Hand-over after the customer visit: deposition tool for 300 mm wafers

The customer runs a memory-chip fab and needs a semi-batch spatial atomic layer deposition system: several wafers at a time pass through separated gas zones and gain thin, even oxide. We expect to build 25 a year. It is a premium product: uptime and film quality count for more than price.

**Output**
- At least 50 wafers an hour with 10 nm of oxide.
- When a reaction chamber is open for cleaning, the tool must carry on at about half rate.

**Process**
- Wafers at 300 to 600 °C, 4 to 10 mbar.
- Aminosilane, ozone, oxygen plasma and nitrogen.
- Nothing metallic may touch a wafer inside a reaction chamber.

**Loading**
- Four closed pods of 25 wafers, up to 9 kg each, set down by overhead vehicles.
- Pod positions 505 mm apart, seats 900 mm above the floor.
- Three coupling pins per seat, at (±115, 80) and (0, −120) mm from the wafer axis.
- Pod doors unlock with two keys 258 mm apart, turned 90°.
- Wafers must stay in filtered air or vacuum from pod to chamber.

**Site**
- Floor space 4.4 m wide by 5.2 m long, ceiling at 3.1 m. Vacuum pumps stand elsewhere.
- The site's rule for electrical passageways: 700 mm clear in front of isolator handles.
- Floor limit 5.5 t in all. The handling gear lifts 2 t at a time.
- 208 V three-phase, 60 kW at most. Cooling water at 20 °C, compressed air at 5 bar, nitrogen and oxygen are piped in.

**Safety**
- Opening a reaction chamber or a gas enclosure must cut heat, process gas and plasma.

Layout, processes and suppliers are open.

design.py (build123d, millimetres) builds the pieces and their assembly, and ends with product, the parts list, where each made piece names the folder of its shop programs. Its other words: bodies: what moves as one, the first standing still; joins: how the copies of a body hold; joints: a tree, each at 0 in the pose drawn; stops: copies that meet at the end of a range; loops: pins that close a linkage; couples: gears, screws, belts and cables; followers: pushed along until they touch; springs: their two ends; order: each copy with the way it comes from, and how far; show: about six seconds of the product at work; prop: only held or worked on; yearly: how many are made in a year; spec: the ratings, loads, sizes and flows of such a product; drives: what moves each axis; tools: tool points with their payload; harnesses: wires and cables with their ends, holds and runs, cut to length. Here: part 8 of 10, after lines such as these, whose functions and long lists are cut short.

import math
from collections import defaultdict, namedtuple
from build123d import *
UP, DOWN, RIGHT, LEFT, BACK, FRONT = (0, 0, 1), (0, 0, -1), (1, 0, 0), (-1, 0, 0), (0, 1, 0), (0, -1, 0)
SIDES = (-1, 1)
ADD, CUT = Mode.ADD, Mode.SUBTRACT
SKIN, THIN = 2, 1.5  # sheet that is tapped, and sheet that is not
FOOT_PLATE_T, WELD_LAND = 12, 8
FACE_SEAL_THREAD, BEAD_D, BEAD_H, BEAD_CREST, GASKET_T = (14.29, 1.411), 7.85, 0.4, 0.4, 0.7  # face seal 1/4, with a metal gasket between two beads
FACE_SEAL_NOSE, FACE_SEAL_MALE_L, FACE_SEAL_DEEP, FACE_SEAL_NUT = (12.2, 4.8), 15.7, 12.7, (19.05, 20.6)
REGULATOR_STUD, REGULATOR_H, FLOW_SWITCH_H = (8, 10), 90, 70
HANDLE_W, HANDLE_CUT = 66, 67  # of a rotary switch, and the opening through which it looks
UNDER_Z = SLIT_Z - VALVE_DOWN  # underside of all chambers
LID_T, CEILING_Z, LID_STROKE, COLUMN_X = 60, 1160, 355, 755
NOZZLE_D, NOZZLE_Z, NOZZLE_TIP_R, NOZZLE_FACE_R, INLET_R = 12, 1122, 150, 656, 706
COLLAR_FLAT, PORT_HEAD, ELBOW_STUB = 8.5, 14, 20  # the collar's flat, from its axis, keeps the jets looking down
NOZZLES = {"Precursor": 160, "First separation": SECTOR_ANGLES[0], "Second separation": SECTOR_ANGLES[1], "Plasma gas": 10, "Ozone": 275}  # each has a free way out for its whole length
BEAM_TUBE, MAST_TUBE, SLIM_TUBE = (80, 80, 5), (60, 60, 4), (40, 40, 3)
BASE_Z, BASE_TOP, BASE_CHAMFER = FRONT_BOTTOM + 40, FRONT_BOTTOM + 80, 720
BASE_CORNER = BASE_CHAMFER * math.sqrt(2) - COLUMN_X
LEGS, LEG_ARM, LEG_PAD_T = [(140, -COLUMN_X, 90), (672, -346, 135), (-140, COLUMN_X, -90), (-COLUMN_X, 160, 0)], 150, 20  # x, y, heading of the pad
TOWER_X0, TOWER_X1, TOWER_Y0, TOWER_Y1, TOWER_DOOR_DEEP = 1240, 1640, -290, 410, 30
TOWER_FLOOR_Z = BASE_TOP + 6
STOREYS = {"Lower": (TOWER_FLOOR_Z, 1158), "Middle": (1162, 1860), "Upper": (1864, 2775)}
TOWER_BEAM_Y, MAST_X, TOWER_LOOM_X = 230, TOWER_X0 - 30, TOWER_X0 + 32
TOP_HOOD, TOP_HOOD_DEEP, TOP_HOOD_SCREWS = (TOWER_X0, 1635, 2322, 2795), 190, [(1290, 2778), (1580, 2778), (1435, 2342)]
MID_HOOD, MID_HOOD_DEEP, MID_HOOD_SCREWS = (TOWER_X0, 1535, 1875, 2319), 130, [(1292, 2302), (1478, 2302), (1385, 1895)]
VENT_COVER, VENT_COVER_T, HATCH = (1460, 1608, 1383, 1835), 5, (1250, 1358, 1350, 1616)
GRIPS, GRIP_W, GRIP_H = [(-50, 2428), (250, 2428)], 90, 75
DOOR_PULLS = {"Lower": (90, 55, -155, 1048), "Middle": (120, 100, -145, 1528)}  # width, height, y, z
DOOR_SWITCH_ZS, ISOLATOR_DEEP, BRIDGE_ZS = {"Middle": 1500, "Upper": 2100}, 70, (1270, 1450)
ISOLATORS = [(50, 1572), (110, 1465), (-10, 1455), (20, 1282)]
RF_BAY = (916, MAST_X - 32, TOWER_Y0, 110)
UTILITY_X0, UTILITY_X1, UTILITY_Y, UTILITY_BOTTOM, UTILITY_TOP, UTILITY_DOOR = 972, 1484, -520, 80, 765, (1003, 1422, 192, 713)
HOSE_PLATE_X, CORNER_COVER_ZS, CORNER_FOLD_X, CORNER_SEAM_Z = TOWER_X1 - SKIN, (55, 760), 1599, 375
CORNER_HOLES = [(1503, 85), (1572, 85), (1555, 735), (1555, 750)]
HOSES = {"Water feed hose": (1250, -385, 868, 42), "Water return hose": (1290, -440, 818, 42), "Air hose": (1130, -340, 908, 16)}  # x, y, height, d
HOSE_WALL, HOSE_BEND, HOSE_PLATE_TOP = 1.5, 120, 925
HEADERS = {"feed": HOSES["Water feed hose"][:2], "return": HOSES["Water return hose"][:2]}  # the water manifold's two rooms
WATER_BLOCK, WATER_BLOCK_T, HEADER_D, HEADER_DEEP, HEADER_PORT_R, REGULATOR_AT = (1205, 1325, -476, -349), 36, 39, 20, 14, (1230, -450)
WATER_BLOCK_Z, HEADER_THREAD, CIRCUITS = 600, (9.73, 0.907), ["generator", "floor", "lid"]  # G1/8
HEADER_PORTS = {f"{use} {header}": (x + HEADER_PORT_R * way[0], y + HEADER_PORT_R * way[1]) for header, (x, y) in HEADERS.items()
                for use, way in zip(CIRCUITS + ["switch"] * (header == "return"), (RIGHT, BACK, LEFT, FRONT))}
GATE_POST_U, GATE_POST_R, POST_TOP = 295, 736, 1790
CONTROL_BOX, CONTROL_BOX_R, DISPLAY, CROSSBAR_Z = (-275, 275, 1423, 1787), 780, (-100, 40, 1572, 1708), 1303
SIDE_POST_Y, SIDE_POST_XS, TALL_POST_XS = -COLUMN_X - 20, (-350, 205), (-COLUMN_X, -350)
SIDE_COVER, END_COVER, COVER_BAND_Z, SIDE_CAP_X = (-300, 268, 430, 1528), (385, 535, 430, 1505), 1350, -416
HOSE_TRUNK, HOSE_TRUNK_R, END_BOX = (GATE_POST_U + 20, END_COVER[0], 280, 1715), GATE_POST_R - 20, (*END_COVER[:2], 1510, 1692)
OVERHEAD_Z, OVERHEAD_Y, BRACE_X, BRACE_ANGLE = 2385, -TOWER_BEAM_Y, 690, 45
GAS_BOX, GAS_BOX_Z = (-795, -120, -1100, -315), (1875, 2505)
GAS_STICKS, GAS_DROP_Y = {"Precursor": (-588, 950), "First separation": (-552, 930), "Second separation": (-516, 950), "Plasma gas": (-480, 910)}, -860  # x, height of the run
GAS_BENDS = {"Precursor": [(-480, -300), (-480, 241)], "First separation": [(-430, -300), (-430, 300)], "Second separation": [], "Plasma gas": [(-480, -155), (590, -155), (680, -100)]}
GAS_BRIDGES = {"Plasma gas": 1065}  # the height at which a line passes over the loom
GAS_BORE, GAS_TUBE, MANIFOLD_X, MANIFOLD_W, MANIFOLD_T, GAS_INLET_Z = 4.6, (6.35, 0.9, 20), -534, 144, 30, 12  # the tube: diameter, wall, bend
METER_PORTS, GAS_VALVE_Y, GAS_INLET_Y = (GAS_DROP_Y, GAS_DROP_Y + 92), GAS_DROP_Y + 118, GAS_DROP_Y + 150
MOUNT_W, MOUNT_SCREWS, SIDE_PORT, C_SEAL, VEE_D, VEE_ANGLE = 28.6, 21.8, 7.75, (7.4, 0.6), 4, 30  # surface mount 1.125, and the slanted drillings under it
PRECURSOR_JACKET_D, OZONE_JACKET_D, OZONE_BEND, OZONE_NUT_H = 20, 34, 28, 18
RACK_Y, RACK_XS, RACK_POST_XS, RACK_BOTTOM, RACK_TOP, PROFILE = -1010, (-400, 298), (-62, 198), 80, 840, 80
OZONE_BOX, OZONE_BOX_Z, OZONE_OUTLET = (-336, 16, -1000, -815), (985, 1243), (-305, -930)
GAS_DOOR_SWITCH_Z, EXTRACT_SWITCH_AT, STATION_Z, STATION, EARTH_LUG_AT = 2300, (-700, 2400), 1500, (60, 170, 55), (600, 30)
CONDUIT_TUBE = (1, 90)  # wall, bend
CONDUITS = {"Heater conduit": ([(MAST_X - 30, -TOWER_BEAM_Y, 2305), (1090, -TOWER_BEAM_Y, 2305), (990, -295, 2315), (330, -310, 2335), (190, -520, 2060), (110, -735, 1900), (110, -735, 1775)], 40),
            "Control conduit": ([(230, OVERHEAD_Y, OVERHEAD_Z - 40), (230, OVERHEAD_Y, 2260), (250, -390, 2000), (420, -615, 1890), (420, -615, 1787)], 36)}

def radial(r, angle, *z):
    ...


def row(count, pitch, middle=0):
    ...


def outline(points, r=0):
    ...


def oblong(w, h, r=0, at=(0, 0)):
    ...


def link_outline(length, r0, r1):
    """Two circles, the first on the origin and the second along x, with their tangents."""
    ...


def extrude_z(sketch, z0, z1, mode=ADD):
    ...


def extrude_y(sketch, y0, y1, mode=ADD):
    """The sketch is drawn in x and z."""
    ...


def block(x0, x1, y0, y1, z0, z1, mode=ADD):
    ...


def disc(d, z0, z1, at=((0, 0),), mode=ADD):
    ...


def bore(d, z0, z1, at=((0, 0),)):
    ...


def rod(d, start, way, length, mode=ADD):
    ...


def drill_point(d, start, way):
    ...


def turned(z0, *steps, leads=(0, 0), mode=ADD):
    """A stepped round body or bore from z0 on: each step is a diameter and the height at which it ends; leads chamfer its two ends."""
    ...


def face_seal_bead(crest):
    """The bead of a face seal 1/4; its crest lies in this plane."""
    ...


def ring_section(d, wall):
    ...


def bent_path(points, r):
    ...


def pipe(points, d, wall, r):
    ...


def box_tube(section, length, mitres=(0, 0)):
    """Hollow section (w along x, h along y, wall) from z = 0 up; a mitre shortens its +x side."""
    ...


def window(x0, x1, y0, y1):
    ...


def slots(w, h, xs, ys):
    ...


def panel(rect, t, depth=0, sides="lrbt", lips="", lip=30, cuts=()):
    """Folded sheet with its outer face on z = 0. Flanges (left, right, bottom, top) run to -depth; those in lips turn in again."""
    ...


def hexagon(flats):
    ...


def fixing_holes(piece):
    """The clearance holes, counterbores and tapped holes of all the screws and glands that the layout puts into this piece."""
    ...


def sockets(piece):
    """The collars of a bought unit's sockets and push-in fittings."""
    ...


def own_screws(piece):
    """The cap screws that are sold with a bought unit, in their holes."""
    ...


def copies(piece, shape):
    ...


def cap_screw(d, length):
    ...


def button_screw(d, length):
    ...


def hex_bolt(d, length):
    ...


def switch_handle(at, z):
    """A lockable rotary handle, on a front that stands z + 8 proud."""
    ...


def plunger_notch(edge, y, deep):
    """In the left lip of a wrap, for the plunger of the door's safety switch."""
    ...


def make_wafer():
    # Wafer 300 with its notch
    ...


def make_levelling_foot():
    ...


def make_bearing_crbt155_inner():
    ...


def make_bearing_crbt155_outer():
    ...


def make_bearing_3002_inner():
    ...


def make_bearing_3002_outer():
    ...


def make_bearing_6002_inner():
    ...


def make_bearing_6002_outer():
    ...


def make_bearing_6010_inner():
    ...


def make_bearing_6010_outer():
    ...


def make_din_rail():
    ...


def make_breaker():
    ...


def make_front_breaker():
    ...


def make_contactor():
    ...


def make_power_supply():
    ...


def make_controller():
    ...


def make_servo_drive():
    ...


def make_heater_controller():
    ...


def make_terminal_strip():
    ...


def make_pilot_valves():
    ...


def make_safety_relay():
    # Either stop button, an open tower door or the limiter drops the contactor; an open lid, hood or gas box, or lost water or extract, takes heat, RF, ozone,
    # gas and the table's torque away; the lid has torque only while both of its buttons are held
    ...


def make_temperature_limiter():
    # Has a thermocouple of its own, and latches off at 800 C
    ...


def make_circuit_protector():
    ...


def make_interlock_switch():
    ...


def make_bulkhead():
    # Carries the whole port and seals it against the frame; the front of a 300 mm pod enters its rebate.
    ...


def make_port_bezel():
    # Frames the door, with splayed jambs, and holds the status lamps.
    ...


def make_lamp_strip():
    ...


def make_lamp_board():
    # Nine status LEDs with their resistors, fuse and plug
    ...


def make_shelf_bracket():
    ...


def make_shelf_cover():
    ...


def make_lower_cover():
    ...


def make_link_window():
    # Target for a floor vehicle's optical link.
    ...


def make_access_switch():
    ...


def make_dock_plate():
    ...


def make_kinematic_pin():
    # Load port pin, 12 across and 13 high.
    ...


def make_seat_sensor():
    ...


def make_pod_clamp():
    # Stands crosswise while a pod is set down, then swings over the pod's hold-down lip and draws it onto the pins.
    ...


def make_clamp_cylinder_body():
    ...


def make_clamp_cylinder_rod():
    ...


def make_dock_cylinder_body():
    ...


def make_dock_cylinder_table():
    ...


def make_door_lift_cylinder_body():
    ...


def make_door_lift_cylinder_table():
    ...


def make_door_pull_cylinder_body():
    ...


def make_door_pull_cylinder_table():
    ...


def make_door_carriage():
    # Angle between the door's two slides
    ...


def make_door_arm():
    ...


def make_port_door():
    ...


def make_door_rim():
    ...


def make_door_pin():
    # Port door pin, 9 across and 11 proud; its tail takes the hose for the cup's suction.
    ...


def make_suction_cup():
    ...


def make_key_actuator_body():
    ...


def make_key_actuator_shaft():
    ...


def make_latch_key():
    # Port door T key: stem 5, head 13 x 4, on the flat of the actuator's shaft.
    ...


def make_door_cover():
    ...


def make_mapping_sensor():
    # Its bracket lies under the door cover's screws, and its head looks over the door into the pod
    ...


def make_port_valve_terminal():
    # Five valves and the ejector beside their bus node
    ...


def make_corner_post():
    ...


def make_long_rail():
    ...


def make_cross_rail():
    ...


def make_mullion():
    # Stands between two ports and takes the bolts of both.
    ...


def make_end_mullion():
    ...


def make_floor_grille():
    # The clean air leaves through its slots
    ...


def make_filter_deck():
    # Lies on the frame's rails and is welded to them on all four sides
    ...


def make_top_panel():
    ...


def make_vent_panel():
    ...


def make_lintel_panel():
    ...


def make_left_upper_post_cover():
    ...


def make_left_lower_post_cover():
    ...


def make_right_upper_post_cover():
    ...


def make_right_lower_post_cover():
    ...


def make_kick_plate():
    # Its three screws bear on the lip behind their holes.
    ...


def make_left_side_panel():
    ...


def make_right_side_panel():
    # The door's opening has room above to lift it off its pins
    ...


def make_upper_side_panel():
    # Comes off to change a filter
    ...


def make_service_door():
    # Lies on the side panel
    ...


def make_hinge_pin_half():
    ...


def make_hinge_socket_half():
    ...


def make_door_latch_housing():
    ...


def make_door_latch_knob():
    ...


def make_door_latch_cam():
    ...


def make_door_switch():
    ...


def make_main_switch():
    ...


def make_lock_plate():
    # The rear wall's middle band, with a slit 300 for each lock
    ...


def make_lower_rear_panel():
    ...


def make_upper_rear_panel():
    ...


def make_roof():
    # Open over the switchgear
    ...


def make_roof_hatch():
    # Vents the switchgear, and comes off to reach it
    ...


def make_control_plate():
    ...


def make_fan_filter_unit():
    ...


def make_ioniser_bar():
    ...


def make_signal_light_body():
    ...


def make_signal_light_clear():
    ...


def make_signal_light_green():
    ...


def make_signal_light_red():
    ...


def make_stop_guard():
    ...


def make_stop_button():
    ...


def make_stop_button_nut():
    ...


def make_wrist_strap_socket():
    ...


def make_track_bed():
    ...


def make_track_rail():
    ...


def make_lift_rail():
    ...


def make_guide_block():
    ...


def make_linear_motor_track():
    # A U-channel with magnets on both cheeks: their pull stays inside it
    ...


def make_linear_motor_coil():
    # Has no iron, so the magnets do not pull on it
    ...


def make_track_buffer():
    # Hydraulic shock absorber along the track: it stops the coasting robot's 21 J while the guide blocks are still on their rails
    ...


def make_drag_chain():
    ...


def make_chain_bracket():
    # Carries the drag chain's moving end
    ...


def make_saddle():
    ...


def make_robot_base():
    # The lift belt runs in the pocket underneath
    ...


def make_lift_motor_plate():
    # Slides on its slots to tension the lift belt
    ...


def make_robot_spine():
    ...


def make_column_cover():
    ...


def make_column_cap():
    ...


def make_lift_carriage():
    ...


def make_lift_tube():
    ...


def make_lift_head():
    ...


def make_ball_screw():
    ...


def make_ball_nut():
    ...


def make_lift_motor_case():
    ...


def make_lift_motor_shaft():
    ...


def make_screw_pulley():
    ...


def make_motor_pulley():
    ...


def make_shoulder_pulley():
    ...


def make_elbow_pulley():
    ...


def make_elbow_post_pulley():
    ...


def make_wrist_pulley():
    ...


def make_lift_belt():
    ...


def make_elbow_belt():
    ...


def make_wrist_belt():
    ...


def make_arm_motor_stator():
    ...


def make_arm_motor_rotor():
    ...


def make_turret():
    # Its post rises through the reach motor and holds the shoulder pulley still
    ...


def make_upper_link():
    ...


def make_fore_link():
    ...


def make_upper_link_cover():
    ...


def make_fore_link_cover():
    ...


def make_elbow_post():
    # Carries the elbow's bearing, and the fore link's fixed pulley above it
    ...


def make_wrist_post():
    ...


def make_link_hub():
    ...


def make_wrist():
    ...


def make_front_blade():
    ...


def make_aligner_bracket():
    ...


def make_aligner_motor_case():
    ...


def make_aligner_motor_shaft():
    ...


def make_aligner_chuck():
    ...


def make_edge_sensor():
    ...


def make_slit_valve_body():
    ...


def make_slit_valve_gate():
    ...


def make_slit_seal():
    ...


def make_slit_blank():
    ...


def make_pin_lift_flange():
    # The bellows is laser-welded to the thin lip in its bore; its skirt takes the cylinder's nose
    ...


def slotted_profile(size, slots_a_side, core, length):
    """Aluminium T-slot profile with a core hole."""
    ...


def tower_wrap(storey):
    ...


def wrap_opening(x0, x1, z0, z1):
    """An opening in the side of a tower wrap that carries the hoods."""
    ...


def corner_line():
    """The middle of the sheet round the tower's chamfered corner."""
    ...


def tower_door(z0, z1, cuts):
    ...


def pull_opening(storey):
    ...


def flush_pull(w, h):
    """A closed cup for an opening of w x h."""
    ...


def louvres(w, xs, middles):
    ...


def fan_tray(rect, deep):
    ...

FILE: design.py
def hose_way(name):
    x, y, z, d = HOSES[name]
    start = WATER_BLOCK_Z + WATER_BLOCK_T if (x, y) in HEADERS.values() else UTILITY_TOP
    return [(x, y, start), (x, y, z), (HOSE_PLATE_X, y, z)], d, HOSE_WALL, HOSE_BEND


def gas_way(gas):
    """Tube 1/4 inch from the manifold down, under the reactor and up to its nozzle's elbow."""
    x, z = GAS_STICKS[gas]
    inlet = radial(INLET_R, NOZZLES[gas])
    last = [(*at, GAS_BRIDGES[gas]) for at in (GAS_BENDS[gas][-1], inlet)] if gas in GAS_BRIDGES else [(*inlet, z)]
    return [(x, GAS_DROP_Y, GAS_BOX_Z[0] + SKIN), (x, GAS_DROP_Y, z), *[(*at, z) for at in GAS_BENDS[gas]], *last, (*inlet, NOZZLE_Z - ELBOW_STUB)], *GAS_TUBE


def ozone_way():
    inlet = radial(INLET_R, NOZZLES["Ozone"])
    corners = [(*OZONE_OUTLET, 1300), (inlet[0], OZONE_OUTLET[1], 1282), (*inlet, 1250)]
    return [(*OZONE_OUTLET, OZONE_BOX_Z[1] + OZONE_NUT_H), *corners, (*inlet, NOZZLE_Z + ELBOW_STUB)], *GAS_TUBE[:2], OZONE_BEND


def jacket(d, points, tube, wall, r):
    """Round a gas line; it leaves the weld at each end bare."""
    first, last = (Vector(end) + (Vector(inner) - Vector(end)).normalized() * 5 for end, inner in (points[:2], points[:-3:-1]))
    pipe([first, *points[1:-1], last], d, (d - tube) / 2 - 0.05, r)


def vee_drillings(x):
    """Mouth, way and length of the two slanted holes that lead from a valve's centre port to its flow controller."""
    length = (GAS_VALVE_Y - METER_PORTS[1]) / 2 / math.sin(math.radians(VEE_ANGLE)) + 1
    return [(Vector(x, y, MANIFOLD_T - C_SEAL[1]), Vector(DOWN).rotate(Axis.X, s * VEE_ANGLE), length) for s, y in zip(SIDES, (GAS_VALVE_Y, METER_PORTS[1]))]


def meter_foot():
    """MFC down port 1.125, with the passage from port to port."""
    block(-MOUNT_W / 2, MOUNT_W / 2, -52.5, 52.5, 0, 14)
    bore(GAS_BORE, 0, 10, [(0, s * 46) for s in SIDES])
    rod(4, (0, -46, 7), BACK, 92, CUT)


def make_rear_beam():
    with BuildPart() as piece:
        box_tube(BEAM_TUBE, 2 * COLUMN_X - 80)
        fixing_holes("Rear beam")
    return piece.part


def make_side_beam():
    with BuildPart() as piece:
        box_tube(BEAM_TUBE, COLUMN_X + 40 + BASE_CORNER, (0, 22.5))
    return piece.part


def make_corner_beam():
    with BuildPart() as piece:
        box_tube(BEAM_TUBE, (COLUMN_X - BASE_CORNER) * math.sqrt(2), (22.5, 22.5))
    return piece.part


def make_front_beam():
    with BuildPart() as piece:
        box_tube(BEAM_TUBE, 2 * BASE_CORNER, (22.5, 22.5))
        fixing_holes("Front beam")
    return piece.part


def make_tower_beam():
    with BuildPart() as piece:
        box_tube(BEAM_TUBE, TOWER_X1 - TOWER_DOOR_DEEP - COLUMN_X - 45)
        fixing_holes("Tower beam")
    return piece.part


def make_reactor_leg():
    with BuildPart() as piece:
        box_tube(BEAM_TUBE, UNDER_Z - LEG_PAD_T - BASE_TOP)
    return piece.part


def make_leg_pad():
    with BuildPart() as piece:
        extrude_z(oblong(LEG_ARM + 70, 80, 7, (LEG_ARM / 2 - 5, 0)), -LEG_PAD_T, 0)
        fixing_holes("Leg pad")
    return piece.part


def make_short_post():
    with BuildPart() as piece:
        box_tube(SLIM_TUBE, POST_TOP - BASE_TOP)
        fixing_holes("Short post")
    return piece.part


def make_side_post():
    with BuildPart() as piece:
        box_tube(SLIM_TUBE, 1775 - BASE_TOP)
        fixing_holes("Side post")
    return piece.part


def make_tall_post():
    with BuildPart() as piece:
        box_tube(SLIM_TUBE, GAS_BOX_Z[0] - BASE_TOP)
        fixing_holes("Tall post")
    return piece.part


def make_mast():
    with BuildPart() as piece:
        box_tube(MAST_TUBE, OVERHEAD_Z - 40 - BASE_TOP)
        fixing_holes("Mast")
    return piece.part


def make_overhead_beam():
    with BuildPart() as piece:
        box_tube(BEAM_TUBE, TOWER_X0 - 1 + COLUMN_X + 30)
        fixing_holes("Overhead beam")
    return piece.part


def make_overhead_brace():
    with BuildPart() as piece:
        box_tube(BEAM_TUBE, (BRACE_X - GAS_BOX[1]) / math.cos(math.radians(BRACE_ANGLE)), (90 - BRACE_ANGLE, BRACE_ANGLE))
    return piece.part


def make_hoist_rail():
    with BuildPart() as piece:
        panel((400, 1070, OVERHEAD_Z - 22, OVERHEAD_Z + 12), 3, 20, "bt")
    return piece.part


def make_rack_beam():
    with BuildPart() as piece:
        slotted_profile(PROFILE, 2, 8.5, RACK_XS[1] - RACK_XS[0])
        fixing_holes("Rack beam")
    return piece.part


def make_rack_post():
    with BuildPart() as piece:
        slotted_profile(PROFILE, 2, 8.5, RACK_TOP - RACK_BOTTOM - 2 * PROFILE)
        fixing_holes("Rack post")
    return piece.part


def make_crossbar():
    with BuildPart() as piece:
        slotted_profile(30, 1, 4.2, 2 * GATE_POST_U - 40)
        fixing_holes("Crossbar")
    return piece.part


def make_profile_cap():
    with BuildPart() as piece:
        extrude_z(oblong(PROFILE, PROFILE, 3), 0, 4)
        disc(8.58, -10, 0)
    return piece.part


def make_rack_foot():
    # A fork of plate under both posts
    with BuildPart() as piece:
        left, right = RACK_POST_XS
        block(left - 40, right + 40, RACK_Y - 35, -COLUMN_X - 40, -12, 0)
        extrude_z(oblong(right - left - 80, 330, 20, ((left + right) / 2, RACK_Y)), -12, 0, CUT)
        fixing_holes("Rack foot")
    return piece.part


def make_rack_plate():
    with BuildPart() as piece:
        block(RACK_XS[0], RACK_XS[1], RACK_Y - 40, -880, RACK_TOP, RACK_TOP + 8)
        fixing_holes("Rack plate")
    return piece.part


def make_rack_pedestal():
    with BuildPart() as piece:
        panel((-300, -90, -990, -885), 4, OZONE_BOX_Z[0] - RACK_TOP - 8, "lr")
        fixing_holes("Rack pedestal")
    return piece.part


def make_transport_bracket():
    with BuildPart() as piece:
        panel((215, 296, RACK_TOP + 8, 977), 4, 40, "lr")
        bore(11, -4, 0, [(237, 950), (274, 950)])
    return piece.part


def make_ozone_generator():
    with BuildPart() as piece:
        block(*OZONE_BOX, *OZONE_BOX_Z)
        fillet(piece.edges().filter_by(Axis.Z), 4)
        rod(44, (OZONE_BOX[1], -870, OZONE_BOX_Z[1] - 55), LEFT, 25, CUT)
        top = OZONE_BOX_Z[1] + OZONE_NUT_H
        extrude_z(Pos(*OZONE_OUTLET) * hexagon(FACE_SEAL_NUT[0]), OZONE_BOX_Z[1], top - 4)  # outlet: face seal 1/4, with nut and socket-weld gland
        disc(8.9, top - 4, top + 4, [OZONE_OUTLET])
        bore(GAS_TUBE[0], top, top + 4, [OZONE_OUTLET])
        bore(GAS_BORE, OZONE_BOX_Z[1] - 20, top, [OZONE_OUTLET])
        fixing_holes("Ozone generator")
        sockets("Ozone generator")
    return piece.part


def make_ozone_line():
    # Tube 1/4 inch inside the foil jacket
    with BuildPart() as piece:
        pipe(*ozone_way())
    return piece.part


def make_ozone_jacket():
    with BuildPart() as piece:
        jacket(OZONE_JACKET_D, *ozone_way())
    return piece.part


def make_precursor_line():
    with BuildPart() as piece:
        pipe(*gas_way("Precursor"))
    return piece.part


def make_precursor_jacket():
    # Keeps the line warm, so that the vapour does not condense
    with BuildPart() as piece:
        jacket(PRECURSOR_JACKET_D, *gas_way("Precursor"))
    return piece.part


def make_first_separation_line():
    with BuildPart() as piece:
        pipe(*gas_way("First separation"))
    return piece.part


def make_second_separation_line():
    with BuildPart() as piece:
        pipe(*gas_way("Second separation"))
    return piece.part


def make_plasma_gas_line():
    with BuildPart() as piece:
        pipe(*gas_way("Plasma gas"))
    return piece.part


def make_gas_box_wrap():
    with BuildPart() as piece:
        panel((-GAS_BOX[1], -GAS_BOX[0], *GAS_BOX_Z), SKIN, GAS_BOX[3] - GAS_BOX[2], "lr", "lr")
        plunger_notch(-GAS_BOX[1], GAS_DOOR_SWITCH_Z, GAS_BOX[3] - GAS_BOX[2])
        fixing_holes("Gas box wrap")
    return piece.part


def make_gas_box_floor():
    with BuildPart() as piece:
        panel((GAS_BOX[0] + SKIN, GAS_BOX[1] - SKIN, SKIN - GAS_BOX[3], -SKIN - GAS_BOX[2]), SKIN, 24, cuts=[window(*row(2, MANIFOLD_W - 12, MANIFOLD_X), -GAS_DROP_Y - 20, 20 - GAS_DROP_Y)])
        fixing_holes("Gas box floor")
    return piece.part


def make_gas_box_top():
    # With the opening for the fab's extract
    with BuildPart() as piece:
        panel((GAS_BOX[0] + SKIN, GAS_BOX[1] - SKIN, GAS_BOX[2] + SKIN, GAS_BOX[3] - SKIN), SKIN, 24)
        bore(100, -SKIN, 0, [(-280, sum(GAS_BOX[2:]) / 2)])
        fixing_holes("Gas box top")
    return piece.part


def make_gas_box_door():
    with BuildPart() as piece:
        panel((*GAS_BOX[:2], *GAS_BOX_Z), THIN, cuts=louvres(60, row(4, 75, -300), [GAS_BOX_Z[0] + 90]))
        fixing_holes("Gas box door")
    return piece.part


def make_extract_switch():
    # Opens when the gas box loses its draught
    with BuildPart() as piece:
        extrude_z(oblong(20, 112, 4), 0, 4)
        disc(80, 0, 45)
        own_screws("Extract switch")
    return piece.part


def make_gas_manifold():
    # Each gas has three separate passages: face seal inlet to the valve's side port, its centre port to the flow controller, and from there into the line
    with BuildPart() as piece:
        block(*row(2, MANIFOLD_W, MANIFOLD_X), GAS_DROP_Y - 30, GAS_INLET_Y, 0, MANIFOLD_T)
        for x, run in GAS_STICKS.values():
            outlet, inlet, centre, side = [(x, y) for y in (*METER_PORTS, GAS_VALVE_Y, GAS_VALVE_Y + SIDE_PORT)]
            mouth = (x, GAS_INLET_Y, GAS_INLET_Z)
            rod(FACE_SEAL_THREAD[0], mouth, FRONT, FACE_SEAL_DEEP + BEAD_H, CUT)
            face_seal_bead(Plane(mouth, z_dir=BACK).offset(-FACE_SEAL_DEEP))
            rod(GAS_BORE, mouth, FRONT, GAS_INLET_Y - side[1] + 3, CUT)
            bore(GAS_BORE - 0.1, GAS_INLET_Z, MANIFOLD_T, [side])
            for start, way, length in vee_drillings(x):
                rod(VEE_D, start - way * 2, way, length + 2, CUT)
                drill_point(VEE_D, start + way * length, way)
            bore(GAS_BORE - 0.1, 0, MANIFOLD_T, [outlet])
            bore(C_SEAL[0], MANIFOLD_T - C_SEAL[1], MANIFOLD_T, [outlet, inlet, centre, side])
        fixing_holes("Gas manifold")
    return piece.part


def make_flow_controller():
    with BuildPart() as piece:
        meter_foot()
        block(-14.3, 14.3, -39, 39, 14, 128)
        own_screws("Flow controller")
        sockets("Flow controller")
    return piece.part


def make_vaporiser():
    with BuildPart() as piece:
        meter_foot()
        block(-20, 20, -39, 39, 14, 90)
        disc(30, 90, 150)
        own_screws("Vaporiser")
        sockets("Vaporiser")
    return piece.part


def make_hanging_cable_tray():
    with BuildPart() as piece:
        panel((-190, 135, POST_TOP + 60, OVERHEAD_Z - 40), SKIN, 40, "lr")
        bore(70, -SKIN, 0, [(-95, OVERHEAD_Z - 90)])
    return piece.part


def make_hanging_cable_channel():
    with BuildPart() as piece:
        panel((145, 208, POST_TOP + 60, OVERHEAD_Z - 40), SKIN, 40, "lr", cuts=slots(36, 8, [176], row(10, 45, 2100)))
    return piece.part


def make_heater_conduit():
    with BuildPart() as piece:
        pipe(*CONDUITS["Heater conduit"], *CONDUIT_TUBE)
    return piece.part


def make_control_conduit():
    with BuildPart() as piece:
        pipe(*CONDUITS["Control conduit"], *CONDUIT_TUBE)
    return piece.part


def make_control_box():
    with BuildPart() as piece:
        panel(CONTROL_BOX, SKIN, 100, cuts=[window(*DISPLAY), *slots(24, 5, (-228, 228), (1755, 1768))])
        fixing_holes("Control box")
    return piece.part


def make_zone_display():
    with BuildPart() as piece:
        x0, x1, z0, z1 = DISPLAY
        block(x0 - 22, x1 + 22, z0 - 5, z1 + 5, -45, -SKIN)
        fixing_holes("Zone display")
    return piece.part


def make_stop_station():
    # The module's emergency stop, over the two buttons that are held to move the lid
    with BuildPart() as piece:
        wide, high, deep = STATION
        extrude_z(oblong(wide, high, 5), 0, deep)
        disc(22, deep, deep + 20, [(0, 48)])
        disc(40, deep + 20, deep + 36, [(0, 48)])
        fillet(piece.edges().sort_by(Axis.Z)[-1], 7)
        for s in SIDES:
            rod(28, (s * wide / 2, -35, deep / 2), (s, 0, 0), 11)  # one for each hand
        own_screws("Stop station")
    return piece.part


def make_cable_trunk():
    with BuildPart() as piece:
        panel((-372, -GATE_POST_U + 8, 390, 1715), SKIN, 40, "lrb", "r", 24)
        fixing_holes("Cable trunk")
    return piece.part


def make_trunk_end_box():
    with BuildPart() as piece:
        panel((-375, -GATE_POST_U + 8, 280, 390), SKIN, 65)
        bore(6, -SKIN, 0, [(x, 355) for x in row(3, 18, -325)])
    return piece.part


def make_base_duct():
    with BuildPart() as piece:
        panel((22 - GATE_POST_U, 180, BASE_TOP, BASE_TOP + 88), SKIN, 60, "bt")
    return piece.part


def make_junction_box():
    with BuildPart() as piece:
        panel((SIDE_POST_XS[0] + 20, SIDE_POST_XS[1] - 20, 1565, 1775), SKIN, 105)
        fixing_holes("Junction box")
    return piece.part


def make_side_cover():
    with BuildPart() as piece:
        panel(SIDE_COVER, SKIN, 35, "lrt", "t")
        block(SIDE_COVER[0], SIDE_COVER[1] - 60, SIDE_COVER[2], COVER_BAND_Z, -35, 0, CUT)
        fixing_holes("Side cover")
    return piece.part


def make_side_cap():
    # Ends the side cover's band
    with BuildPart() as piece:
        panel((SIDE_CAP_X, SIDE_COVER[0], COVER_BAND_Z, SIDE_COVER[3]), SKIN, 35, "lrt", "t")
        fixing_holes("Side cap")
    return piece.part


def make_end_cover():
    with BuildPart() as piece:
        panel(END_COVER, SKIN, 35, "lrt")
        block(END_COVER[0] + 40, END_COVER[1], END_COVER[2], COVER_BAND_Z, -35, 0, CUT)
    return piece.part


def make_end_box():
    with BuildPart() as piece:
        panel(END_BOX, SKIN, 60)
    return piece.part


def make_hose_trunk():
    # Open to the front; the lid's water and nitrogen hoses rise in it.
    with BuildPart() as piece:
        panel((-HOSE_TRUNK[1], -HOSE_TRUNK[0], *HOSE_TRUNK[2:]), SKIN, 40, "lr")
        fixing_holes("Hose trunk")
    return piece.part


def make_slotted_duct():
    with BuildPart() as piece:
        extrude_z(outline([(-60, -30), (0, -30), (0, 30), (-60, 30), (-60, 28), (-2, 28), (-2, -28), (-60, -28)]), 0, 1000)
        extrude_y(Sketch([Face(w) for w in slots(42, 8, [-32], row(49, 20, 500))]), -30, 30, CUT)
        fixing_holes("Slotted duct")
    return piece.part

def make_tower_floor():
    with BuildPart() as piece:
        extrude_z(outline([(RF_BAY[0], TOWER_Y0), (TOWER_X1 - TOWER_DOOR_DEEP - 1, TOWER_Y0), (TOWER_X1 - TOWER_DOOR_DEEP - 1, TOWER_Y1), (TOWER_X0, TOWER_Y1), (TOWER_X0, RF_BAY[3]), (RF_BAY[0], RF_BAY[3])]), -6, 0)
        extrude_z(oblong(*(side + 2 * WELD_LAND for side in MAST_TUBE[:2]), 6, (MAST_X, OVERHEAD_Y)), -6, 0, CUT)
        fixing_holes("Tower floor")
    return piece.part


def make_lower_tower_wrap():
    with BuildPart() as piece:
        tower_wrap("Lower")
        fixing_holes("Lower tower wrap")
    return piece.part


def make_middle_tower_wrap():
    with BuildPart() as piece:
        tower_wrap("Middle")
        wrap_opening(VENT_COVER[0] + 22, VENT_COVER[0] + 90, VENT_COVER[2] + 30, VENT_COVER[3] - 70)
        wrap_opening(HATCH[0] + 22, HATCH[1] - 8, HATCH[2] + 25, HATCH[3] - 25)
        fixing_holes("Middle tower wrap")
    return piece.part


def make_upper_tower_wrap():
    with BuildPart() as piece:
        tower_wrap("Upper")
        for x0, x1, z0, z1 in (TOP_HOOD, MID_HOOD):
            rod(114, (-TOWER_Y0, (z0 + z1) / 2, TOWER_X0 - (x0 + x1) / 2), LEFT, SKIN, CUT)
        for z in row(3, 109, 2165):
            rod(12, (-TOWER_Y0, z, TOWER_X0 - 1579), LEFT, SKIN, CUT)
        fixing_holes("Upper tower wrap")
    return piece.part


def make_tower_shelf():
    # Joins two storeys, and roofs the top one
    with BuildPart() as piece:
        panel((TOWER_X0 + SKIN, TOWER_X1 - TOWER_DOOR_DEEP - SKIN, TOWER_Y0 + SKIN, TOWER_Y1 - SKIN), SKIN, 26, cuts=[window(1254, 1330, 200, 360)])
        fixing_holes("Tower shelf")
    return piece.part


def make_lower_tower_door():
    with BuildPart() as piece:
        tower_door(20, STOREYS["Lower"][1], slots(44, 9, row(7, 76, 110), row(26, 28, 490)) + slots(44, 9, row(5, 76, 140), row(7, 26, 1035)) + pull_opening("Lower"))
        fixing_holes("Lower tower door")
    return piece.part


def make_middle_tower_door():
    with BuildPart() as piece:
        handles = [cut for y, z in ISOLATORS for cut in slots(HANDLE_CUT, HANDLE_CUT, [y], [z])]
        tower_door(*STOREYS["Middle"], pull_opening("Middle") + handles + slots(25, 3, [-38], row(8, 7.5, 1718)))
        fixing_holes("Middle tower door")
    return piece.part


def make_upper_tower_door():
    with BuildPart() as piece:
        grips = [cut for y, z in GRIPS for cut in slots(GRIP_W, GRIP_H, [y], [z])]
        tower_door(*STOREYS["Upper"], louvres(100, row(4, 130, 75), row(3, 64, 2595) + row(3, 64, 1990)) + grips)
        fixing_holes("Upper tower door")
    return piece.part


def make_flush_grip():
    with BuildPart() as piece:
        flush_pull(GRIP_W, GRIP_H)
    return piece.part


def make_lower_door_pull():
    with BuildPart() as piece:
        flush_pull(*DOOR_PULLS["Lower"][:2])
    return piece.part


def make_middle_door_pull():
    with BuildPart() as piece:
        flush_pull(*DOOR_PULLS["Middle"][:2])
    return piece.part


def make_top_hood():
    with BuildPart() as piece:
        panel(TOP_HOOD, THIN, TOP_HOOD_DEEP, cuts=louvres(116, (1333, 1532), row(6, 64, 2571)))
        fixing_holes("Top hood")
    return piece.part


def make_middle_hood():
    with BuildPart() as piece:
        panel(MID_HOOD, THIN, MID_HOOD_DEEP, cuts=louvres(54, row(4, 65, 1386), (1983, 2253)))
        fixing_holes("Middle hood")
    return piece.part


def make_top_fan_tray():
    with BuildPart() as piece:
        fan_tray(TOP_HOOD, TOP_HOOD_DEEP)
        fixing_holes("Top fan tray")
    return piece.part


def make_middle_fan_tray():
    with BuildPart() as piece:
        fan_tray(MID_HOOD, MID_HOOD_DEEP)
        fixing_holes("Middle fan tray")
    return piece.part


def make_cabinet_fan():
    with BuildPart() as piece:
        extrude_z(oblong(120, 120, 6), -25, 0)
        extrude_z(ring_section(114, 34), -25, 0, CUT)
        with PolarLocations(40, 7):
            block(-19, 19, -9, 9, -14, -11)
        fixing_holes("Cabinet fan")
    return piece.part


def make_vent_cover():
    with BuildPart() as piece:
        panel(VENT_COVER, VENT_COVER_T, cuts=slots(52, 5, [1516], row(20, 10, 1656) + row(11, 10, 1476)))
        fixing_holes("Vent cover")
    return piece.part


def make_tower_hatch():
    with BuildPart() as piece:
        panel(HATCH, THIN)
        extrude_z(oblong(26, 20, 7, (1334, 1428)), -THIN, 0, CUT)
        bore(5, -THIN, 0, [(HATCH[0] + 10, HATCH[3] - 12), (HATCH[1] - 10, HATCH[2] + 12), *((1296, z) for z in (1385, 1470, 1585))])
        fixing_holes("Tower hatch")
    return piece.part


def make_isolator_block():
    # Four circuit breakers on a shrouded busbar base: main 80 A, 6 A for the 24 V supply, and two spare
    with BuildPart() as piece:
        block(-50, 150, 1240, BRIDGE_ZS[1], -ISOLATOR_DEEP, 4 - ISOLATOR_DEEP)
        block(*row(2, 64, ISOLATORS[0][0]), BRIDGE_ZS[1], ISOLATORS[0][1], -ISOLATOR_DEEP, 4 - ISOLATOR_DEEP)
        for at in ISOLATORS:
            extrude_z(oblong(72, 84, 4, at), -ISOLATOR_DEEP, 0)
            switch_handle(at, THIN)
        own_screws("Isolator block")
    return piece.part


def make_isolator_bridge():
    # Carries the breakers, so that the door comes off without their cables
    with BuildPart() as piece:
        panel((TOWER_Y0 + SKIN, TOWER_Y1 - SKIN, *BRIDGE_ZS), SKIN, 16, "bt")
        fixing_holes("Isolator bridge")
    return piece.part


def make_generator_bay():
    with BuildPart() as piece:
        panel((-RF_BAY[3], -RF_BAY[2], TOWER_FLOOR_Z, STOREYS["Lower"][1]), SKIN, RF_BAY[1] - RF_BAY[0], "lr", cuts=louvres(100, row(3, 115, 90), (260, 620)))
        fixing_holes("Generator bay")
    return piece.part


def make_generator_bay_lid():
    with BuildPart() as piece:
        panel((RF_BAY[0] + SKIN, RF_BAY[1], RF_BAY[2] + SKIN, RF_BAY[3] - SKIN), SKIN, 12)
        fixing_holes("Generator bay lid")
    return piece.part


def make_generator_bay_front():
    with BuildPart() as piece:
        panel((RF_BAY[0], 1442, UTILITY_TOP + 2, STOREYS["Lower"][1]), THIN)
        fixing_holes("Generator bay front")
    return piece.part


def make_rf_generator():
    with BuildPart() as piece:
        block(-90, 90, -160, 160, 0, 480)
        disc(16, 480, 500, [(0, 100)])  # N jack
        fixing_holes("RF generator")
        sockets("RF generator")
    return piece.part


def make_utility_box():
    with BuildPart() as piece:
        x0, x1, z0, z1 = UTILITY_DOOR
        panel((UTILITY_X0, UTILITY_X1, UTILITY_BOTTOM, UTILITY_TOP), SKIN, TOWER_Y0 - UTILITY_Y, cuts=[window(x0 + 20, x1 - 20, z0 + 20, z1 - 20)])
        *water, (x, y, z, d) = HOSES.values()
        rod(d - 2 * HOSE_WALL, (x, UTILITY_TOP, UTILITY_Y - y), FRONT, SKIN, CUT)
        for x, y, z, d in water:  # they pass the top in their bends
            lean = math.ceil(HOSE_BEND - d / 2 - math.sqrt((HOSE_BEND - d / 2) ** 2 - (UTILITY_TOP + HOSE_BEND - z) ** 2))
            extrude_y(Pos(x, UTILITY_Y - y) * link_outline(lean, d / 2 + 0.1, d / 2 + 0.1), UTILITY_TOP - SKIN, UTILITY_TOP, CUT)
        fixing_holes("Utility box")
    return piece.part


def make_utility_door():
    with BuildPart() as piece:
        panel(UTILITY_DOOR, THIN)
        bore(20, -THIN, 0, [(UTILITY_DOOR[0] + 110, UTILITY_DOOR[3] - 95)])  # finger hole
        fixing_holes("Utility door")
    return piece.part


def make_corner_cover():
    # The fab's water and air lines join at its raised side.
    with BuildPart() as piece:
        low = CORNER_COVER_ZS[0]
        line = [(UTILITY_X1, UTILITY_Y + 5), *corner_line()]
        section = Plane((*line[0], 0), x_dir=BACK, z_dir=RIGHT) * oblong(SKIN, HOSE_PLATE_TOP - low, 0, (0, (HOSE_PLATE_TOP + low) / 2))
        sweep(section, bent_path(line, 1.5 * SKIN))
        block(UTILITY_X1, TOWER_X1 + SKIN, UTILITY_Y, UTILITY_Y + 52, CORNER_COVER_ZS[1], HOSE_PLATE_TOP, CUT)
        block(CORNER_FOLD_X - 3, TOWER_X1 + SKIN, UTILITY_Y, TOWER_Y0, low, CORNER_SEAM_Z, CUT)
        for x, z in CORNER_HOLES:
            rod(6, (x, UTILITY_Y, z), BACK, 10, CUT)
        for x, y, z, d in HOSES.values():
            rod(d - 2 * HOSE_WALL, (TOWER_X1, y, z), LEFT, SKIN, CUT)
    return piece.part


def make_corner_skirt():
    # The corner below its seam
    with BuildPart() as piece:
        line, low = corner_line(), CORNER_COVER_ZS[0]
        along = Vector(line[1]) - Vector(line[0])
        section = Plane((*line[0], 0), x_dir=Vector(UP).cross(along), z_dir=along) * oblong(SKIN, CORNER_SEAM_Z - low, 0, (0, (CORNER_SEAM_Z + low) / 2))
        sweep(section, bent_path(line, 1.5 * SKIN))
    return piece.part


def make_water_manifold():
    # Shares the fab's water among generator, reactor floor and lid, and gathers it again
    with BuildPart() as piece:
        top = WATER_BLOCK_Z + WATER_BLOCK_T
        block(*WATER_BLOCK, WATER_BLOCK_Z, top)
        bore(HEADER_D, top - HEADER_DEEP, top, HEADERS.values())
        bore(HEADER_THREAD[0], WATER_BLOCK_Z, top, HEADER_PORTS.values())
        fixing_holes("Water manifold")
    return piece.part


def make_flow_switch():
    # Cuts heaters and plasma when the water stops
    with BuildPart() as piece:
        turned(-FLOW_SWITCH_H, (24, -32), (14, 0), (HEADER_THREAD[0], 12), (6, 28))
        sockets("Flow switch")
    return piece.part


def make_water_feed_hose():
    with BuildPart() as piece:
        pipe(*hose_way("Water feed hose"))
    return piece.part


def make_water_return_hose():
    with BuildPart() as piece:
        pipe(*hose_way("Water return hose"))
    return piece.part


def make_air_hose():
    with BuildPart() as piece:
        pipe(*hose_way("Air hose"))
    return piece.part


def make_button_screw_m4x8():
    with BuildPart() as piece:
        button_screw(4, 8)
    return piece.part


def make_button_screw_m4x12():
    with BuildPart() as piece:
        button_screw(4, 12)
    return piece.part


def make_cap_screw_m3x8():
    with BuildPart() as piece:
        cap_screw(3, 8)
    return piece.part


def make_cap_screw_m4x12():
    with BuildPart() as piece:
        cap_screw(4, 12)
    return piece.part


def make_cap_screw_m4x25():
    with BuildPart() as piece:
        cap_screw(4, 25)
    return piece.part


def make_cap_screw_m4x35():
    with BuildPart() as piece:
        cap_screw(4, 35)
    return piece.part


def make_cap_screw_m4x50():
    with BuildPart() as piece:
        cap_screw(4, 50)
    return piece.part


def make_cap_screw_m4x60():
    with BuildPart() as piece:
        cap_screw(4, 60)
    return piece.part


def make_cap_screw_m5x12():
    with BuildPart() as piece:
        cap_screw(5, 12)
    return piece.part


def make_cap_screw_m5x16():
    with BuildPart() as piece:
        cap_screw(5, 16)
    return piece.part


def make_cap_screw_m5x20():
    with BuildPart() as piece:
        cap_screw(5, 20)
    return piece.part


def make_cap_screw_m5x25():
    with BuildPart() as piece:
        cap_screw(5, 25)
    return piece.part


def make_cap_screw_m6x16():
    with BuildPart() as piece:
        cap_screw(6, 16)
    return piece.part


def make_cap_screw_m6x20():
    with BuildPart() as piece:
        cap_screw(6, 20)
    return piece.part


def make_cap_screw_m6x25():
    with BuildPart() as piece:
        cap_screw(6, 25)
    return piece.part


def make_cap_screw_m6x30():
    with BuildPart() as piece:
        cap_screw(6, 30)
    return piece.part


def make_cap_screw_m6x45():
    with BuildPart() as piece:
        cap_screw(6, 45)
    return piece.part


def make_cap_screw_m6x50():
    with BuildPart() as piece:
        cap_screw(6, 50)
    return piece.part


def make_cap_screw_m8x12():
    with BuildPart() as piece:
        cap_screw(8, 12)
    return piece.part


def make_cap_screw_m8x20():
    with BuildPart() as piece:
        cap_screw(8, 20)
    return piece.part


def make_cap_screw_m8x25():
    with BuildPart() as piece:
        cap_screw(8, 25)
    return piece.part


def make_cap_screw_m8x30():
    with BuildPart() as piece:
        cap_screw(8, 30)
    return piece.part


def make_cap_screw_m10x16():
    with BuildPart() as piece:
        cap_screw(10, 16)
    return piece.part


def make_cap_screw_m10x110():
    with BuildPart() as piece:
        cap_screw(10, 110)
    return piece.part


def make_cap_screw_m12x40():
    with BuildPart() as piece:
        cap_screw(12, 40)
    return piece.part


def make_hex_bolt_m8x25():
    with BuildPart() as piece:
        hex_bolt(8, 25)
    return piece.part


def make_o_ring_9x1_5():
    with BuildPart() as piece:
        Torus((9 + 1.5) / 2, 1.5 / 2)
    return piece.part


def make_o_ring_16x2_5():
    with BuildPart() as piece:
        Torus((16 + 2.5) / 2, 2.5 / 2)
    return piece.part


def make_o_ring_24x3():
    with BuildPart() as piece:
        Torus((24 + 3) / 2, 3 / 2)
    return piece.part


def make_o_ring_44x3():
    with BuildPart() as piece:
        Torus((44 + 3) / 2, 3 / 2)
    return piece.part


def make_o_ring_46x4():
    with BuildPart() as piece:
        Torus((46 + 4) / 2, 4 / 2)
    return piece.part


def make_o_ring_78x4():
    with BuildPart() as piece:
        Torus((78 + 4) / 2, 4 / 2)
    return piece.part


def make_o_ring_112x4():
    with BuildPart() as piece:
        Torus((112 + 4) / 2, 4 / 2)
    return piece.part


def make_o_ring_116x4():
    with BuildPart() as piece:
        Torus((116 + 4) / 2, 4 / 2)
    return piece.part


def make_o_ring_196x4():
    with BuildPart() as piece:
        Torus((196 + 4) / 2, 4 / 2)
    return piece.part


def make_o_ring_360x4():
    with BuildPart() as piece:
        Torus((360 + 4) / 2, 4 / 2)
    return piece.part


def make_o_ring_1064x7():
    with BuildPart() as piece:
        Torus((1064 + 7) / 2, 7 / 2)
    return piece.part


def make_o_ring_1274x7():
    with BuildPart() as piece:
        Torus((1274 + 7) / 2, 7 / 2)
    return piece.part


if __name__ == "__main__":
    assembly = Compound(children=[
        *copies("Wafer", make_wafer()),  # Wafer
        *copies("Levelling foot", make_levelling_foot()),  # Levelling foot
        *copies("Bearing CRBT155 inner", make_bearing_crbt155_inner()),  # Bearing CRBT155 inner
        *copies("Bearing CRBT155 outer", make_bearing_crbt155_outer()),  # Bearing CRBT155 outer
        *copies("Bearing 3002 inner", make_bearing_3002_inner()),  # Bearing 3002 inner
        *copies("Bearing 3002 outer", make_bearing_3002_outer()),  # Bearing 3002 outer
        *copies("Bearing 6002 inner", make_bearing_6002_inner()),  # Bearing 6002 inner
        *copies("Bearing 6002 outer", make_bearing_6002_outer()),  # Bearing 6002 outer
        *copies("Bearing 6010 inner", make_bearing_6010_inner()),  # Bearing 6010 inner
        *copies("Bearing 6010 outer", make_bearing_6010_outer()),  # Bearing 6010 outer
        *copies("DIN rail", make_din_rail()),  # DIN rail
        *copies("Breaker", make_breaker()),  # Breaker
        *copies("Front breaker", make_front_breaker()),  # Front breaker
        *copies("Contactor", make_contactor()),  # Contactor
        *copies("Power supply", make_power_supply()),  # Power supply
        *copies("Controller", make_controller()),  # Controller
        *copies("Servo drive", make_servo_drive()),  # Servo drive
        *copies("Heater controller", make_heater_controller()),  # Heater controller
        *copies("Terminal strip", make_terminal_strip()),  # Terminal strip
        *copies("Pilot valves", make_pilot_valves()),  # Pilot valves
        *copies("Safety relay", make_safety_relay()),  # Safety relay
        *copies("Temperature limiter", make_temperature_limiter()),  # Temperature limiter
        *copies("Circuit protector", make_circuit_protector()),  # Circuit protector
        *copies("Interlock switch", make_interlock_switch()),  # Interlock switch
        *copies("Bulkhead", make_bulkhead()),  # Bulkhead
        *copies("Port bezel", make_port_bezel()),  # Port bezel
        *copies("Lamp strip", make_lamp_strip()),  # Lamp strip
        *copies("Lamp board", make_lamp_board()),  # Lamp board
        *copies("Shelf bracket", make_shelf_bracket()),  # Shelf bracket
        *copies("Shelf cover", make_shelf_cover()),  # Shelf cover
        *copies("Lower cover", make_lower_cover()),  # Lower cover
        *copies("Link window", make_link_window()),  # Link window
        *copies("Access switch", make_access_switch()),  # Access switch
        *copies("Dock plate", make_dock_plate()),  # Dock plate
        *copies("Kinematic pin", make_kinematic_pin()),  # Kinematic pin
        *copies("Seat sensor", make_seat_sensor()),  # Seat sensor
        *copies("Pod clamp", make_pod_clamp()),  # Pod clamp
        *copies("Clamp cylinder body", make_clamp_cylinder_body()),  # Clamp cylinder body
        *copies("Clamp cylinder rod", make_clamp_cylinder_rod()),  # Clamp cylinder rod
        *copies("Dock cylinder body", make_dock_cylinder_body()),  # Dock cylinder body
        *copies("Dock cylinder table", make_dock_cylinder_table()),  # Dock cylinder table
        *copies("Door lift cylinder body", make_door_lift_cylinder_body()),  # Door lift cylinder body
        *copies("Door lift cylinder table", make_door_lift_cylinder_table()),  # Door lift cylinder table
        *copies("Door pull cylinder body", make_door_pull_cylinder_body()),  # Door pull cylinder body
        *copies("Door pull cylinder table", make_door_pull_cylinder_table()),  # Door pull cylinder table
        *copies("Door carriage", make_door_carriage()),  # Door carriage
        *copies("Door arm", make_door_arm()),  # Door arm
        *copies("Port door", make_port_door()),  # Port door
        *copies("Door rim", make_door_rim()),  # Door rim
        *copies("Door pin", make_door_pin()),  # Door pin
        *copies("Suction cup", make_suction_cup()),  # Suction cup
        *copies("Key actuator body", make_key_actuator_body()),  # Key actuator body
        *copies("Key actuator shaft", make_key_actuator_shaft()),  # Key actuator shaft
        *copies("Latch key", make_latch_key()),  # Latch key
        *copies("Door cover", make_door_cover()),  # Door cover
        *copies("Mapping sensor", make_mapping_sensor()),  # Mapping sensor
        *copies("Port valve terminal", make_port_valve_terminal()),  # Port valve terminal
        *copies("Corner post", make_corner_post()),  # Corner post
        *copies("Long rail", make_long_rail()),  # Long rail
        *copies("Cross rail", make_cross_rail()),  # Cross rail
        *copies("Mullion", make_mullion()),  # Mullion
        *copies("End mullion", make_end_mullion()),  # End mullion
        *copies("Floor grille", make_floor_grille()),  # Floor grille
        *copies("Filter deck", make_filter_deck()),  # Filter deck
        *copies("Top panel", make_top_panel()),  # Top panel
        *copies("Vent panel", make_vent_panel()),  # Vent panel
        *copies("Lintel panel", make_lintel_panel()),  # Lintel panel
        *copies("Left upper post cover", make_left_upper_post_cover()),  # Left upper post cover
        *copies("Left lower post cover", make_left_lower_post_cover()),  # Left lower post cover
        *copies("Right upper post cover", make_right_upper_post_cover()),  # Right upper post cover
        *copies("Right lower post cover", make_right_lower_post_cover()),  # Right lower post cover
        *copies("Kick plate", make_kick_plate()),  # Kick plate
        *copies("Left side panel", make_left_side_panel()),  # Left side panel
        *copies("Right side panel", make_right_side_panel()),  # Right side panel
        *copies("Upper side panel", make_upper_side_panel()),  # Upper side panel
        *copies("Service door", make_service_door()),  # Service door
        *copies("Hinge pin half", make_hinge_pin_half()),  # Hinge pin half
        *copies("Hinge socket half", make_hinge_socket_half()),  # Hinge socket half
        *copies("Door latch housing", make_door_latch_housing()),  # Door latch housing
        *copies("Door latch knob", make_door_latch_knob()),  # Door latch knob
        *copies("Door latch cam", make_door_latch_cam()),  # Door latch cam
        *copies("Door switch", make_door_switch()),  # Door switch
        *copies("Main switch", make_main_switch()),  # Main switch
        *copies("Lock plate", make_lock_plate()),  # Lock plate
        *copies("Lower rear panel", make_lower_rear_panel()),  # Lower rear panel
        *copies("Upper rear panel", make_upper_rear_panel()),  # Upper rear panel
        *copies("Roof", make_roof()),  # Roof
        *copies("Roof hatch", make_roof_hatch()),  # Roof hatch
        *copies("Control plate", make_control_plate()),  # Control plate
        *copies("Fan filter unit", make_fan_filter_unit()),  # Fan filter unit
        *copies("Ioniser bar", make_ioniser_bar()),  # Ioniser bar
        *copies("Signal light body", make_signal_light_body()),  # Signal light body
        *copies("Signal light clear", make_signal_light_clear()),  # Signal light clear
        *copies("Signal light green", make_signal_light_green()),  # Signal light green
        *copies("Signal light red", make_signal_light_red()),  # Signal light red
        *copies("Stop guard", make_stop_guard()),  # Stop guard
        *copies("Stop button", make_stop_button()),  # Stop button
        *copies("Stop button nut", make_stop_button_nut()),  # Stop button nut
        *copies("Wrist strap socket", make_wrist_strap_socket()),  # Wrist strap socket
        *copies("Track bed", make_track_bed()),  # Track bed
        *copies("Track rail", make_track_rail()),  # Track rail
        *copies("Lift rail", make_lift_rail()),  # Lift rail
        *copies("Guide block", make_guide_block()),  # Guide block
        *copies("Linear motor track", make_linear_motor_track()),  # Linear motor track
        *copies("Linear motor coil", make_linear_motor_coil()),  # Linear motor coil
        *copies("Track buffer", make_track_buffer()),  # Track buffer
        *copies("Drag chain", make_drag_chain()),  # Drag chain
        *copies("Chain bracket", make_chain_bracket()),  # Chain bracket
        *copies("Saddle", make_saddle()),  # Saddle
        *copies("Robot base", make_robot_base()),  # Robot base
        *copies("Lift motor plate", make_lift_motor_plate()),  # Lift motor plate
        *copies("Robot spine", make_robot_spine()),  # Robot spine
        *copies("Column cover", make_column_cover()),  # Column cover
        *copies("Column cap", make_column_cap()),  # Column cap
        *copies("Lift carriage", make_lift_carriage()),  # Lift carriage
        *copies("Lift tube", make_lift_tube()),  # Lift tube
        *copies("Lift head", make_lift_head()),  # Lift head
        *copies("Ball screw", make_ball_screw()),  # Ball screw
        *copies("Ball nut", make_ball_nut()),  # Ball nut
        *copies("Lift motor case", make_lift_motor_case()),  # Lift motor case
        *copies("Lift motor shaft", make_lift_motor_shaft()),  # Lift motor shaft
        *copies("Screw pulley", make_screw_pulley()),  # Screw pulley
        *copies("Motor pulley", make_motor_pulley()),  # Motor pulley
        *copies("Shoulder pulley", make_shoulder_pulley()),  # Shoulder pulley
        *copies("Elbow pulley", make_elbow_pulley()),  # Elbow pulley
        *copies("Elbow post pulley", make_elbow_post_pulley()),  # Elbow post pulley
        *copies("Wrist pulley", make_wrist_pulley()),  # Wrist pulley
        *copies("Lift belt", make_lift_belt()),  # Lift belt
        *copies("Elbow belt", make_elbow_belt()),  # Elbow belt
        *copies("Wrist belt", make_wrist_belt()),  # Wrist belt
        *copies("Arm motor stator", make_arm_motor_stator()),  # Arm motor stator
        *copies("Arm motor rotor", make_arm_motor_rotor()),  # Arm motor rotor
        *copies("Turret", make_turret()),  # Turret
        *copies("Upper link", make_upper_link()),  # Upper link
        *copies("Fore link", make_fore_link()),  # Fore link
        *copies("Upper link cover", make_upper_link_cover()),  # Upper link cover
        *copies("Fore link cover", make_fore_link_cover()),  # Fore link cover
        *copies("Elbow post", make_elbow_post()),  # Elbow post
        *copies("Wrist post", make_wrist_post()),  # Wrist post
        *copies("Link hub", make_link_hub()),  # Link hub
        *copies("Wrist", make_wrist()),  # Wrist
        *copies("Front blade", make_front_blade()),  # Front blade
        *copies("Aligner bracket", make_aligner_bracket()),  # Aligner bracket
        *copies("Aligner motor case", make_aligner_motor_case()),  # Aligner motor case
        *copies("Aligner motor shaft", make_aligner_motor_shaft()),  # Aligner motor shaft
        *copies("Aligner chuck", make_aligner_chuck()),  # Aligner chuck
        *copies("Edge sensor", make_edge_sensor()),  # Edge sensor
        *copies("Slit valve body", make_slit_valve_body()),  # Slit valve body
        *copies("Slit valve gate", make_slit_valve_gate()),  # Slit valve gate
        *copies("Slit seal", make_slit_seal()),  # Slit seal
        *copies("Slit blank", make_slit_blank()),  # Slit blank
        *copies("Pin lift flange", make_pin_lift_flange()),  # Pin lift flange
